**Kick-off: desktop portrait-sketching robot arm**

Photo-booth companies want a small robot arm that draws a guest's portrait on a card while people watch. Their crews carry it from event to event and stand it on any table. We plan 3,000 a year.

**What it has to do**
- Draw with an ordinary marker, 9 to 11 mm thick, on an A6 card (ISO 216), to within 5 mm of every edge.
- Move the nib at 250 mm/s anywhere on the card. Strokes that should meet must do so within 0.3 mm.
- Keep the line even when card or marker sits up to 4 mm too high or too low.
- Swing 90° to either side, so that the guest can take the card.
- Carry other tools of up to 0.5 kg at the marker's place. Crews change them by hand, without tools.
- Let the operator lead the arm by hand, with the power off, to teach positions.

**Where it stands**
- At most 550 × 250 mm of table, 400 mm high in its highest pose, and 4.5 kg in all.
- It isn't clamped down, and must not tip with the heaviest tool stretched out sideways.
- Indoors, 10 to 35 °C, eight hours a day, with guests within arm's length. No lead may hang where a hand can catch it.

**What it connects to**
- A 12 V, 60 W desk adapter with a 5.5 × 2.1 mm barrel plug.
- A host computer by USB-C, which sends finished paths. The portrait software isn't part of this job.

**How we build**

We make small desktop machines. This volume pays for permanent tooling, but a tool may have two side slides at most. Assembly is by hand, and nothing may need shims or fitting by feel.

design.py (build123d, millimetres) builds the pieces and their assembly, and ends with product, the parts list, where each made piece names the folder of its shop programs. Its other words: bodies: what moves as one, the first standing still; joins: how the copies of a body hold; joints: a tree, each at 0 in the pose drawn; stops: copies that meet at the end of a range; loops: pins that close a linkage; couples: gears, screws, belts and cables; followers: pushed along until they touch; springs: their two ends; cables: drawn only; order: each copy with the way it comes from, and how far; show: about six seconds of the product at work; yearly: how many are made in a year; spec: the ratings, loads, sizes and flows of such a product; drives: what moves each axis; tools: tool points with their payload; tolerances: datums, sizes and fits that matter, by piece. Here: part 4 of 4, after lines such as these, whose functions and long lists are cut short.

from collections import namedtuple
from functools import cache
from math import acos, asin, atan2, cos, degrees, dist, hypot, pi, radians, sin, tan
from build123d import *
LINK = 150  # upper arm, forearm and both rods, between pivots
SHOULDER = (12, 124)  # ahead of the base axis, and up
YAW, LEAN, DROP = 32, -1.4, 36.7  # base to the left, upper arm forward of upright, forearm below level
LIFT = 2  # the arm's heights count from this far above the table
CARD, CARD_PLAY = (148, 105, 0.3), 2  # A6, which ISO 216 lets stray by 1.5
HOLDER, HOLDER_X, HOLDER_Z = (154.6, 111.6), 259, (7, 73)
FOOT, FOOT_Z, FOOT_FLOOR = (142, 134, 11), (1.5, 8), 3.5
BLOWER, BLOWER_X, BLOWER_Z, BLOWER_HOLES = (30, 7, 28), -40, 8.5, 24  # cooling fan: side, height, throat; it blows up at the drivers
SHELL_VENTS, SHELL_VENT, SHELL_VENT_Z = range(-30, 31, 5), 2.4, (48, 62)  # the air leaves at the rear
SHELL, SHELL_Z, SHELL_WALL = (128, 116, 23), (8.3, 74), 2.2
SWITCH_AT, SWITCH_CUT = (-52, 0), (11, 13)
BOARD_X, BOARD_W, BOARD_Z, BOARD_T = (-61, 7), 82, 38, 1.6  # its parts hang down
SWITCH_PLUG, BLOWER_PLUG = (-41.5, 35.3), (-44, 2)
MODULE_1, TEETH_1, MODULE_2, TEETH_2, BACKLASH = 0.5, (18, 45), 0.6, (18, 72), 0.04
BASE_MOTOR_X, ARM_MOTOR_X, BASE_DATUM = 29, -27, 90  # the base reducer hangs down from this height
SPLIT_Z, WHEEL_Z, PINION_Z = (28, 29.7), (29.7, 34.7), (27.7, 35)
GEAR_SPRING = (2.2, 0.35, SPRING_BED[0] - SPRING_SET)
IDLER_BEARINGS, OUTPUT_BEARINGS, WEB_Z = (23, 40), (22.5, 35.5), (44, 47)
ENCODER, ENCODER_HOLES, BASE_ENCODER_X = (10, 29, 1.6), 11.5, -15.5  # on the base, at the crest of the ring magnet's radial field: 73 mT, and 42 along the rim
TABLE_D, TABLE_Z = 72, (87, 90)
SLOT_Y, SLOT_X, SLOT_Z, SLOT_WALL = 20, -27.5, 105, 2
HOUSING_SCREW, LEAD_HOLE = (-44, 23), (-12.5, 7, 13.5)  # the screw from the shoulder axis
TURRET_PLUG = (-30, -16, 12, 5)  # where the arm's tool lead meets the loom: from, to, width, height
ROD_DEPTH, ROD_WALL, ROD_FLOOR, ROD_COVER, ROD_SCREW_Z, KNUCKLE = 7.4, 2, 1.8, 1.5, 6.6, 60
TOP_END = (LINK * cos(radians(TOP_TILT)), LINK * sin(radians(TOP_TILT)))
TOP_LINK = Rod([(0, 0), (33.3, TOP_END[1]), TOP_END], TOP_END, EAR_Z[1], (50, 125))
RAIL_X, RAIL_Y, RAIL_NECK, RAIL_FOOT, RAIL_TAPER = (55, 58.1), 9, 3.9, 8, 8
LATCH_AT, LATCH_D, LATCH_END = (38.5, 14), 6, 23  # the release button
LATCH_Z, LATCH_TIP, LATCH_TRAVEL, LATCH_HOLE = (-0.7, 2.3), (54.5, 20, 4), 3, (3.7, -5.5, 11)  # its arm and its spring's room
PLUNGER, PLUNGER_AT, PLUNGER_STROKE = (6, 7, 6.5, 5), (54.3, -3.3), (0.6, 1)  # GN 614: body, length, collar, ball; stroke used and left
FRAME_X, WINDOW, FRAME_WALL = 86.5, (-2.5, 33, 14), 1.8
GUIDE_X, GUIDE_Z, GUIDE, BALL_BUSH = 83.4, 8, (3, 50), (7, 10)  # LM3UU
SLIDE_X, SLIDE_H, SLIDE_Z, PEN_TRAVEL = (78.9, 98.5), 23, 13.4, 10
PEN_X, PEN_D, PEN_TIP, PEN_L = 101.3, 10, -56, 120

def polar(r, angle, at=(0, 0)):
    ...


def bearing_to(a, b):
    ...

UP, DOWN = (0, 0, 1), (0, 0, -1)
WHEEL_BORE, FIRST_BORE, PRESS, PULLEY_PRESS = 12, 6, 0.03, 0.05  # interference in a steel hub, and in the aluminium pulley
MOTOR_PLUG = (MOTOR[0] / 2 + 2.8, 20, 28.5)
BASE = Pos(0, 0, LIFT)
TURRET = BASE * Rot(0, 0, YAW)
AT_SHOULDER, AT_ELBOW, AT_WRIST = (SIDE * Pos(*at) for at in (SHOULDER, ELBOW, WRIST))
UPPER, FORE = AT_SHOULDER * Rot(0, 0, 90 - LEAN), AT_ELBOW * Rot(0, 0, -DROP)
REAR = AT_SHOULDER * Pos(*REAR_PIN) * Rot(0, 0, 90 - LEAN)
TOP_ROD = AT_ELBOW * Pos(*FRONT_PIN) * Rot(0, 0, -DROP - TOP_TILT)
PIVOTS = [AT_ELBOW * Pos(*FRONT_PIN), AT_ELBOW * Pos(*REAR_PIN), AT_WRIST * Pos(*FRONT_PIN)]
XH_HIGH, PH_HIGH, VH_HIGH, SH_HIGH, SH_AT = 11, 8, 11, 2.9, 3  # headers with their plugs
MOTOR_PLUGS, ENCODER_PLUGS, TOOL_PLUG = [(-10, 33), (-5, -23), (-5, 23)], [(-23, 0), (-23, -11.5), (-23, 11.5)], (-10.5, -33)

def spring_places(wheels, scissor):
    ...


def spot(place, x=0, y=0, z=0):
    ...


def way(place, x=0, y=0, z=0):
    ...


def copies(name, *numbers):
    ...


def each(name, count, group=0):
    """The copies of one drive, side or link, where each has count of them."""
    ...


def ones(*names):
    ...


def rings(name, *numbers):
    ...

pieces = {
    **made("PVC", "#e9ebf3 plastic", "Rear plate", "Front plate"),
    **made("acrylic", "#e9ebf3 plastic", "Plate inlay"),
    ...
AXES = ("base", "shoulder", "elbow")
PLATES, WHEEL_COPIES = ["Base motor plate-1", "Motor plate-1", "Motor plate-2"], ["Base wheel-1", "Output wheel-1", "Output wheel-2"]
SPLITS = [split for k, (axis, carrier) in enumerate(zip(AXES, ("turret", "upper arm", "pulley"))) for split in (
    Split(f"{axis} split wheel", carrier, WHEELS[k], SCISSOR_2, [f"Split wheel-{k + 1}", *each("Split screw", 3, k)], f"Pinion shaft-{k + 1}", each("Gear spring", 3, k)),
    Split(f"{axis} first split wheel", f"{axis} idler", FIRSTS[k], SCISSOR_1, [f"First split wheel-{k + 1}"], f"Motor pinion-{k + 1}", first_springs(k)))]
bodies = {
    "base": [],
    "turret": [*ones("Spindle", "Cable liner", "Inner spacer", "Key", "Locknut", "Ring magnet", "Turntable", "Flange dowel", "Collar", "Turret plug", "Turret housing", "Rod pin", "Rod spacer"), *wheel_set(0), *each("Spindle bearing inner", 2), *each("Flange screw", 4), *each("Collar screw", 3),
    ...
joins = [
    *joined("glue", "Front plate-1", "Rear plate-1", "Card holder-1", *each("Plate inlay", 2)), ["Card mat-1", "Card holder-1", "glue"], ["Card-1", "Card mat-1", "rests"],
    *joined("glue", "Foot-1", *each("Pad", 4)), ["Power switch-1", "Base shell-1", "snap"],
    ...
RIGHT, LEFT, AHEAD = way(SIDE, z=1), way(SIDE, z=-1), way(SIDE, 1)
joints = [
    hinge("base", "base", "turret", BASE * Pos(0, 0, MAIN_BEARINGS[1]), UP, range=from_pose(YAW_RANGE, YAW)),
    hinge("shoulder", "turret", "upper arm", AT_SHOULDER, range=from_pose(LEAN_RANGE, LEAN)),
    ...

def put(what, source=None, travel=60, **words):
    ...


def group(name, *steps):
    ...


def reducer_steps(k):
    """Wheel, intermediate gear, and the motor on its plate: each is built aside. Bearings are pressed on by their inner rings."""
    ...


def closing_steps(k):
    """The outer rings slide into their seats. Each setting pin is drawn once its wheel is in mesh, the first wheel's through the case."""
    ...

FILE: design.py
def rod_steps(name, place, first, screws):
    """The tool lead lies in the rod before its cover goes on."""
    return group(name, put(f"{name}-1"), *[put(rings("Rod", first + k), LEFT if k % 2 else RIGHT) for k in range(4)], put(f"{name} cover-1", way(place, y=1)), put(screws, way(place, y=-1)))


SIDES = ((1, RIGHT), (2, LEFT))
order = [
    *[step for k in range(3) for step in reducer_steps(k)],
    group("spindle", put("Spindle-1"), put("Key-1", AHEAD), put("Flange dowel-1", UP)),
    group("board", put("Main board-1"), put([*ones("Power socket", "USB socket", "Motor port", "Tool plug", "Switch plug", "Cooling fan plug"), *each("Motor plug", 3), *each("Encoder plug", 3)], DOWN)),
    group("shell", put("Base shell-1"), put(ones("Power switch", "Power button"), UP)),
    group("foot", put("Foot-1"), put("Cooling fan-1", UP), put(each("Cooling fan screw", 2), UP), put(each("Pad", 4), DOWN)),
    *[group(f"reducer {k}", put(f"Gear case-{k}"), put(f"@wheel {k + 1}", side, 90), *closing_steps(k)) for k, side in SIDES],
    group("drive pulley", put("Drive pulley-1"), *[put(rings("Pulley", k), side) for k, side in SIDES]),
    group("elbow shaft", put("Elbow shaft-1"), put("Elbow pulley-1", RIGHT), *[put(f"Belt washer-{k}", side) for k, side in SIDES]),
    group("right half", put("Upper arm right-1"), put(rings("Elbow", 1), RIGHT), put(each("Arm dowel", 2), LEFT)),
    group("right forearm", put("Forearm right-1"), put(rings("Wrist", 1), RIGHT), put(each("Forearm dowel", 2), LEFT)),
    group("left forearm", put("Forearm left-1"), put(rings("Wrist", 2), LEFT)),
    group("right fan", put("Fan plate right-1"), put(rings("Fan", 1), LEFT)),
    group("left fan", put("Fan plate left-1"), put(rings("Fan", 2), RIGHT)),
    rod_steps("Top link", TOP_ROD, 1, each("Cover screw", 4)),
    rod_steps("Rear rod", REAR, 5, copies("Cover screw", *range(5, 11))),
    group("linkage", put("Upper arm left-1"), put(rings("Elbow", 2), LEFT), put("@drive pulley", RIGHT), put("@elbow shaft", RIGHT), put("Belt-1", in_place="wound"), put("Roller axle-1", RIGHT), put(ones("Roller", "Roller hub"), RIGHT),
          put("@right half", RIGHT), put(each("Arm screw", 3), LEFT), put(each("Tension screw", 2), way(UPPER, y=-1)),
          put("@left forearm", LEFT), put("Elbow washer-1", RIGHT), put("@right forearm", RIGHT), put(each("Forearm nut", 3), RIGHT), put(each("Forearm screw", 3), LEFT),
          put("Side cover-1", RIGHT), put("Side cover-2", LEFT), put("Wrist pin-1", LEFT), put("Wrist bracket left-1", LEFT), put("@left fan", LEFT), put(each("Pivot pin", 3), RIGHT),
          put("@Top link", RIGHT), put("@Rear rod", RIGHT), put("@right fan", RIGHT), put(["Elbow screw-1", *copies("Fan screw", 1, 3)], RIGHT), put(["Elbow screw-2", *copies("Fan screw", 2, 4)], LEFT),
          put(ones("Tool contacts", "Tool plunger", "Plunger ball", "Latch spring", "Wrist washer"), RIGHT), put("Latch-1", RIGHT), put("Wrist bracket right-1", RIGHT), put([*each("Bracket screw", 2), "Ear screw-1"], RIGHT), put("Ear screw-2", LEFT),
          put("Wrist shell-1", DOWN), put(each("Wrist screw", 2), DOWN)),
    group("slide", put("Pen slide-1"), put(each("Ball bush", 2), DOWN), put(each("Ball bush", 2, 1), UP)),
    group("pen module", put("Adapter right-1"), put("Adapter left-1", LEFT), put(each("Adapter screw", 2), LEFT), put("Pen frame-1", AHEAD), put(each("Frame screw", 4), AHEAD), put("@slide", AHEAD),
          put(each("Pen spring", 2), AHEAD), put(each("Guide rod", 2), DOWN), put("Marker-1", AHEAD), put("Pen clamp-1", AHEAD), put(each("Thumbscrew", 2), AHEAD)),
    group("arm", put("Chassis-1"), put(rings("Spindle", 2), DOWN), put(ones("Bearing spacer", "Inner spacer"), DOWN), put(rings("Spindle", 1), DOWN), put(each("Keeper washer", 3), DOWN), put(each("Keeper screw", 3), DOWN),
          put("@spindle", UP), put("@wheel 1", DOWN), put("Locknut-1", DOWN), put("Ring magnet-1", DOWN), *closing_steps(0),
          put("@shell", UP, 90), put(each("Shell screw", 4), UP), put("Base top-1", UP), put("@board", DOWN), put(each("Board screw", 4), DOWN),
          put("Collar-1", UP), put("Turntable-1", UP), put(each("Flange screw", 4), UP), put(each("Collar screw", 3), UP), put("Turret plug-1", UP), *[put(f"Case dowel-{k}", side) for k, side in SIDES],
          # the tool lead's plug drops through the slot's floor, and is mated through the housing's open side
          put("Turret housing-1", UP), put("@linkage", UP, 200), put("Rod pin-1", RIGHT, 90), put("Rod spacer-1", LEFT),
          *[step for k, side in SIDES for step in (put(f"@reducer {k}", side, 90), put([*each("Case screw", 2, k - 1), f"Housing screw-{k}"], side, 90), put(f"Motor cap-{k}", side), put(each("Cap screw", 2, k - 1), side))],
          put(ones("Hub set screw", "Pulley set screw"), way(UPPER, y=-1)),
          # the leads' plugs pass the bare spindle lengthwise, the slit liner follows, and all is plugged in before the foot shuts the base
          put("Cable liner-1", DOWN, 90), put("@foot", DOWN, 90), put(each("Leg screw", 4), DOWN),
          put("@pen module", UP, 90, aside={"Latch-1": [LATCH_TRAVEL * v for v in LEFT], "Plunger ball-1": [-PLUNGER_STROKE[1] * v for v in AHEAD]})),
    group("plate", put("Rear plate-1"), put(each("Plate screw", 4), DOWN), put("Front plate-1", UP), put(each("Plate inlay", 2), UP)),
    # the nuts drop into their pockets, and the screws are turned into them from below
    put("@plate"), put("@arm", UP), put(each("Plate nut", 4), UP, 75), put("Card holder-1", UP, 20), put("Card mat-1", UP, 20), put("Card-1", UP, 20),
]


def lead(d, finish, *runs):
    """runs: (body, place, [(point, direction), ...])"""
    return {"d": d, "finish": finish, "through": [[body, spot(place, *at), way(place, *heading)] for body, place, points in runs for at, heading in points]}


def to_spindle(plug, high, bore, low=19):
    """From a plug under the board, in a slack loop, up into the spindle."""
    reach = dist(plug, bore) / 2
    middle = [(a + b) / 2 for a, b in zip(plug, bore)]
    return [((*plug, BOARD_Z - high), DOWN), ((*plug, low), DOWN), ((*middle, low - min(reach, 12.5)), (bore[0] - plug[0], bore[1] - plug[1], 0)), ((*bore, low), UP), ((*bore, 30), UP)]


def motor_lead(k, s):
    x, floor, rise, out = SHOULDER[0] + ARM_MOTOR_X + MOTOR_PLUG[0], 98.3, 51.8, (0, s, 0)
    turret = [((0.8, 3.4 * s, 88), UP), ((7.5, 16 * s, floor), (0.15, s, 0)), ((x, 41 * s, floor), out), ((x, rise * s, floor + 10.8), UP), ((x, rise * s, SHOULDER[1] - 10.8), UP),
              ((x, (rise + 10.8) * s, SHOULDER[1]), out), ((x, (WEB_Z[1] + MOTOR_PLUG[1]) * s, SHOULDER[1]), out)]
    return lead(3.2, "black rubber", ("base", BASE, to_spindle(MOTOR_PLUGS[k], XH_HIGH, (0.8, 3 * s))), ("turret", TURRET, turret))


def encoder_lead(k, s):
    x, floor, rise, out = SHOULDER[0] + 0.6, 98, 51.6, (0, s, 0)
    turret = [((4, 1.2 * s, 89), UP), ((9.6, 9 * s, floor), (0.5, s, 0)), ((x, 22 * s, floor), out), ((x, 44 * s, floor), out), ((x, rise * s, floor + 7.6), UP), ((x, rise * s, 115), UP), ((SHOULDER[0], 50.3 * s, SHOULDER[1] + SH_AT - 2.75), UP)]
    return lead(2.2, "grey rubber", ("base", BASE, to_spindle(ENCODER_PLUGS[k], PH_HIGH, (4, 1.2 * s), 22)), ("turret", TURRET, turret))


def loom_core(k):
    """One of the five cores from the board to the turret's plug."""
    y, z = 1.35 * k, TABLE_Z[1] + 3
    return lead(1.3, "black rubber", ("base", BASE, to_spindle((TOOL_PLUG[0] - 2.5 * k, TOOL_PLUG[1]), XH_HIGH, (-3, y), 24)),
                ("turret", TURRET, [((-3, y, z - 4), UP), ((-7, y, z), (-1, 0, 0)), ((TURRET_PLUG[1], y, z), (-1, 0, 0))]))


def tool_core(k):
    """One of the five cores of the arm's flat tool lead."""
    y, z, over, along, back = 1.35 * k, TABLE_Z[1] + 3, 2.9, (1, 0, 0), (-1, 0, 0)
    kink, slope, mid = TOP_LINK.path[1], bearing_to(*TOP_LINK.path[:2]), 1.2
    up_leg = (*polar(1, slope), 0)
    return lead(1.3, "black rubber", ("turret", TURRET, [((TURRET_PLUG[0], y, z), back), ((TURRET_PLUG[0] - 4, y, z + 4), UP), ((TURRET_PLUG[0], y, z + 8), along), ((LEAD_HOLE[0] - 4, y, z + 8), along),
                                                         ((LEAD_HOLE[0], y, z + 12), UP), ((LEAD_HOLE[0], y, SLOT_Z + 4), UP), ((-20.3, y, 136), UP)]),
                ("rear rod", REAR, [((0, 3.4, -y), along), ((124, 3.4, -y), along), ((LINK + 2, over, -y), along)]),
                ("fan", AT_ELBOW, [((-25.5, 37.5, -y), (1, 0.75, 0)), ((-6, 42.5, -y), along), ((10, 38.5, -y), (1, -0.55, 0))]),
                ("top link", TOP_ROD, [((*polar(-2, slope, polar(over, slope + 90)), -y), up_leg), ((*polar(30, slope, polar(mid, slope + 90)), -y), up_leg), ((kink[0] + 8, kink[1] + mid, -y), along),
                                       ((TOP_END[0] - 14, kink[1] + mid, -y), along), ((TOP_END[0] - 0.5, kink[1] + over, -y), along), ((*polar(over, 90 - KNUCKLE, TOP_END), -y), (*polar(1, -KNUCKLE), 0))]),
                ("wrist", AT_WRIST, [((26, 22, -y), (0.2, -1, 0)), ((28.3, 15, -y), (0.5, -1, 0)), ((41, 5.7, -y), along), ((RAIL_X[0] - 0.15, 5.7, -y), along)]))


def switch_wire(s):
    """From under the board, round its edge, to the switch."""
    x, y = SWITCH_PLUG[0] + 2 * s, SWITCH_PLUG[1]
    return lead(1.7, "red rubber", ("base", BASE, [((x, y, BOARD_Z - VH_HIGH), DOWN), ((x - 3, y + 5.5, 21), (-0.5, 1, 0)), ((x - 6, y + 11, 27), UP), ((x - 6, y + 11, 44), UP), ((x, 30, 53), (0.2, -1, 0.2)),
                                                   ((x + 3, 8, 60), (0, -1, 0)), ((SWITCH_AT[0] + SWITCH_CUT[0] / 2, -2 * s, 60), (-1, 0, 0))]))


# Supply: 12 V 5 A from a desk adapter through Power socket, a 5 A fuse and Power switch, which is the stop: it cuts all drives.
# 12 V rail: three TMC2209 drivers, each 1.2 A rms a phase (about 0.75 A from the rail) and half of that at rest; Cooling fan, 0.05 A, by Cooling fan plug.
# Tool rail: 12 V through a 2 A resettable fuse and a high-side switch, so the contacts are dead until the controller wants a tool.
# 3.3 V rail: AP63203 converter, 0.5 A, for the STM32F405, the Wi-Fi module and three MA730 encoders.
# Motor-1, 2, 3: drivers U3, U4, U5, Motor plug-1, 2, 3, four-core leads of 0.25 mm2. No brakes.
# Encoder board-1, 2, 3: clock and data (SSI) each, Encoder plug-1, 2, 3, four-core leads of 0.08 mm2. Their zeros are stored with the links on their hard stops.
# Tool contacts: Tool plug and Turret plug, five cores of 0.34 mm2 (ground, tool rail, PWM, two serial lines). Power switch: Switch plug, two cores of 0.75 mm2.
cables = [
    lead(3.2, "black rubber", ("base", BASE, [((*MOTOR_PLUGS[0], BOARD_Z - XH_HIGH), DOWN), ((MOTOR_PLUGS[0][0] + 11, MOTOR_PLUGS[0][1] - 1.5, 16.3), (1, -0.3, 0)), ((BASE_MOTOR_X - 7, MOTOR_PLUG[0], 17), (1, 0, 0))])),
    lead(2.2, "grey rubber", ("base", BASE, [((*ENCODER_PLUGS[0], BOARD_Z - PH_HIGH), DOWN), ((ENCODER_PLUGS[0][0], 0, 27), DOWN), ((-19, 6, 19), (1, 1, 0)), ((BASE_ENCODER_X, 11.5, 28), UP), ((BASE_ENCODER_X, 10, 33), (0, -0.4, 1)),
                                             ((BASE_ENCODER_X, 2.75 - SH_AT, BASE_DATUM - 50.1), (0, -1, 0))])),
    motor_lead(1, -1), motor_lead(2, 1), encoder_lead(1, -1), encoder_lead(2, 1), *[core(k) for core in (loom_core, tool_core) for k in range(-2, 3)], switch_wire(-1), switch_wire(1),
    # the fan's two cores, long enough to be plugged in with the foot lying beside the base
    *[lead(1, finish, ("base", BASE, [((BLOWER_PLUG[0], BLOWER_PLUG[1] + s, BOARD_Z - PH_HIGH), DOWN), ((-48, -10 + s, 21), (-0.3, -1, 0)), ((-48, -32 + s, 12), (0.4, -1, -0.4)), ((-36 + s, -38, 8), (1, 0, 0)),
                                      ((-28 + s, -28, 10), (0, 1, 0.2)), ((-30 + s, -BLOWER[0] / 2, 13), (0, 1, 0))])) for s, finish in ((-1, "red rubber"), (1, "black rubber"))],
]


def pen_at(x, y, above, seconds):
    """Below the card, the pen's slide gives."""
    x += HOLDER_X
    reach, rise = hypot(x, y) - PEN_X - SHOULDER[0], HOLDER_Z[1] + CARD[2] + 0.1 + above - PEN_TIP - LIFT - SHOULDER[1]
    line, fold = degrees(atan2(rise, reach)), degrees(acos(hypot(reach, rise) / 2 / LINK))
    return {"move": {"base": round(degrees(atan2(y, x)) - YAW, 2), "shoulder": round(90 - line - fold - LEAN, 2), "elbow": round(fold - line - DROP, 2), "pen": max(-above, 0)}, "seconds": seconds}


def stroke(*points, seconds=0.2, press=PEN_TRAVEL / 2):
    first, last = points[0], points[-1]
    return [pen_at(*first, 10, 0.2), pen_at(*first, 0, 0.1), pen_at(*first, -press, 0.05), *[pen_at(*at, -press, seconds) for at in points[1:]], pen_at(*last, 0, 0.05), pen_at(*last, 10, 0.1)]


FACE = [(42 * cos(radians(a)), 30 * sin(radians(a))) for a in range(0, 361, 45)]
show = [pen_at(*FACE[0], 30, 1), *stroke(*FACE), *stroke((-10, -18), (-10, -7)), *stroke((-10, 7), (-10, 18)), *stroke((22, 11), (22, -11)),
        {"move": {"base": -75, "shoulder": 48, "elbow": -22}, "seconds": 0.9}, {"move": {"base": 0, "shoulder": 0, "elbow": 0}, "seconds": 1}]

product = {
    "name": "Portrait sketching robot arm",
    "yearly": 3000,
    "pieces": pieces,
    "bodies": bodies,
    "joins": joins,
    "tolerances": {"Output shaft": {"features": [{"at": [(WHEEL_BORE + PRESS) / 2, 0, sum(WHEEL_Z) / 2], "size": "h6", "ra": 0.8}]}},  # the wheel's ground seat
    "joints": joints,
    "loops": [{"between": list(pair), "at": spot(place), "axis": LEFT} for pair, place in ((("upper arm", "forearm"), AT_ELBOW), (("top link", "wrist"), PIVOTS[2]))],
    "couples": [{"follows": "forearm", "drive": "elbow", "between": ["Elbow pulley-1", "Drive pulley-1"], "belt": "Belt-1"}] + [couple for k, axis in enumerate(AXES) for couple in (
        {"follows": f"{axis} idler", "drive": axis, "ratio": -TEETH_2[1] / TEETH_2[0], "between": [f"Pinion shaft-{k + 1}", WHEEL_COPIES[k]]},
        {"follows": f"{axis} rotor", "drive": f"{axis} idler", "ratio": -TEETH_1[1] / TEETH_1[0], "between": [f"Motor pinion-{k + 1}", f"First wheel-{k + 1}"]})],
    "followers": [{"joint": "plunger", "between": ["Plunger ball-1", "Adapter right-1"], "toward": -1}],
    "stops": [{"joint": "tool", "at": 0, "between": ["Adapter right-1", "Wrist bracket right-1"]},
              {"joint": "pen", "at": 0, "between": ["Pen slide-1", "Pen frame-1"]}, {"joint": "pen", "at": PEN_TRAVEL, "between": ["Pen slide-1", "Pen frame-1"]},
              {"joint": "latch", "at": 0, "between": ["Latch-1", "Wrist bracket right-1"]}, {"joint": "latch", "at": LATCH_TRAVEL, "between": ["Latch-1", "Wrist bracket left-1"]},
              *[{"joint": split.name, "at": 0, "between": [split.moving[0], split.pinion]} for split in SPLITS]],
    "springs": [{"copy": "Latch spring-1", "from": ["wrist", spot(AT_WRIST, *LATCH_AT, LATCH_HOLE[1])], "to": ["latch", spot(AT_WRIST, *LATCH_AT, LATCH_HOLE[2])]},
                *[{"copy": f"Pen spring-{k}", "from": ["tool", spot(AT_WRIST, GUIDE_X, WINDOW[1], s * GUIDE_Z)], "to": ["pen", spot(AT_WRIST, GUIDE_X, WINDOW[0] + SLIDE_H, s * GUIDE_Z)]} for k, s in ((1, -1), (2, 1))],
                *[{"copy": copy, "from": [split.on, spot(place)], "to": [split.name, spot(place, z=GEAR_SPRING[2])]} for split in SPLITS for copy, place in zip(split.springs, spring_places([split.place], split.scissor))]],
    # 0.4 N m holding and 0.27 running, through 10:1 at 92%
    "drives": [{"joint": axis, "by": [f"Motor-{k + 1}", f"Rotor-{k + 1}"], "rated": 2.5, "peak": 3.6, "speed": 190 if k else 95, "brake": False} for k, axis in enumerate(AXES)],
    "tools": [{"on": "Marker-1", "at": spot(AT_WRIST, PEN_X, PEN_TIP), "payload_kg": 0.5}],
    "cables": cables,
    "order": order,
    "show": show,
    "spec": {"grams": 3990, "volts": 12, "watts": 60, "loads": [{"on": "Pen frame-1", "newtons": 5, "way": list(DOWN)}],
             "flows": [{"of": "air", "in": spot(BASE, BLOWER_X, 0, FOOT_FLOOR), "out": spot(BASE, SHELL_WALL + 2 - SHELL[0] / 2, SHELL_VENTS[2], sum(SHELL_VENT_Z) / 2), "bore": 2}]},
}
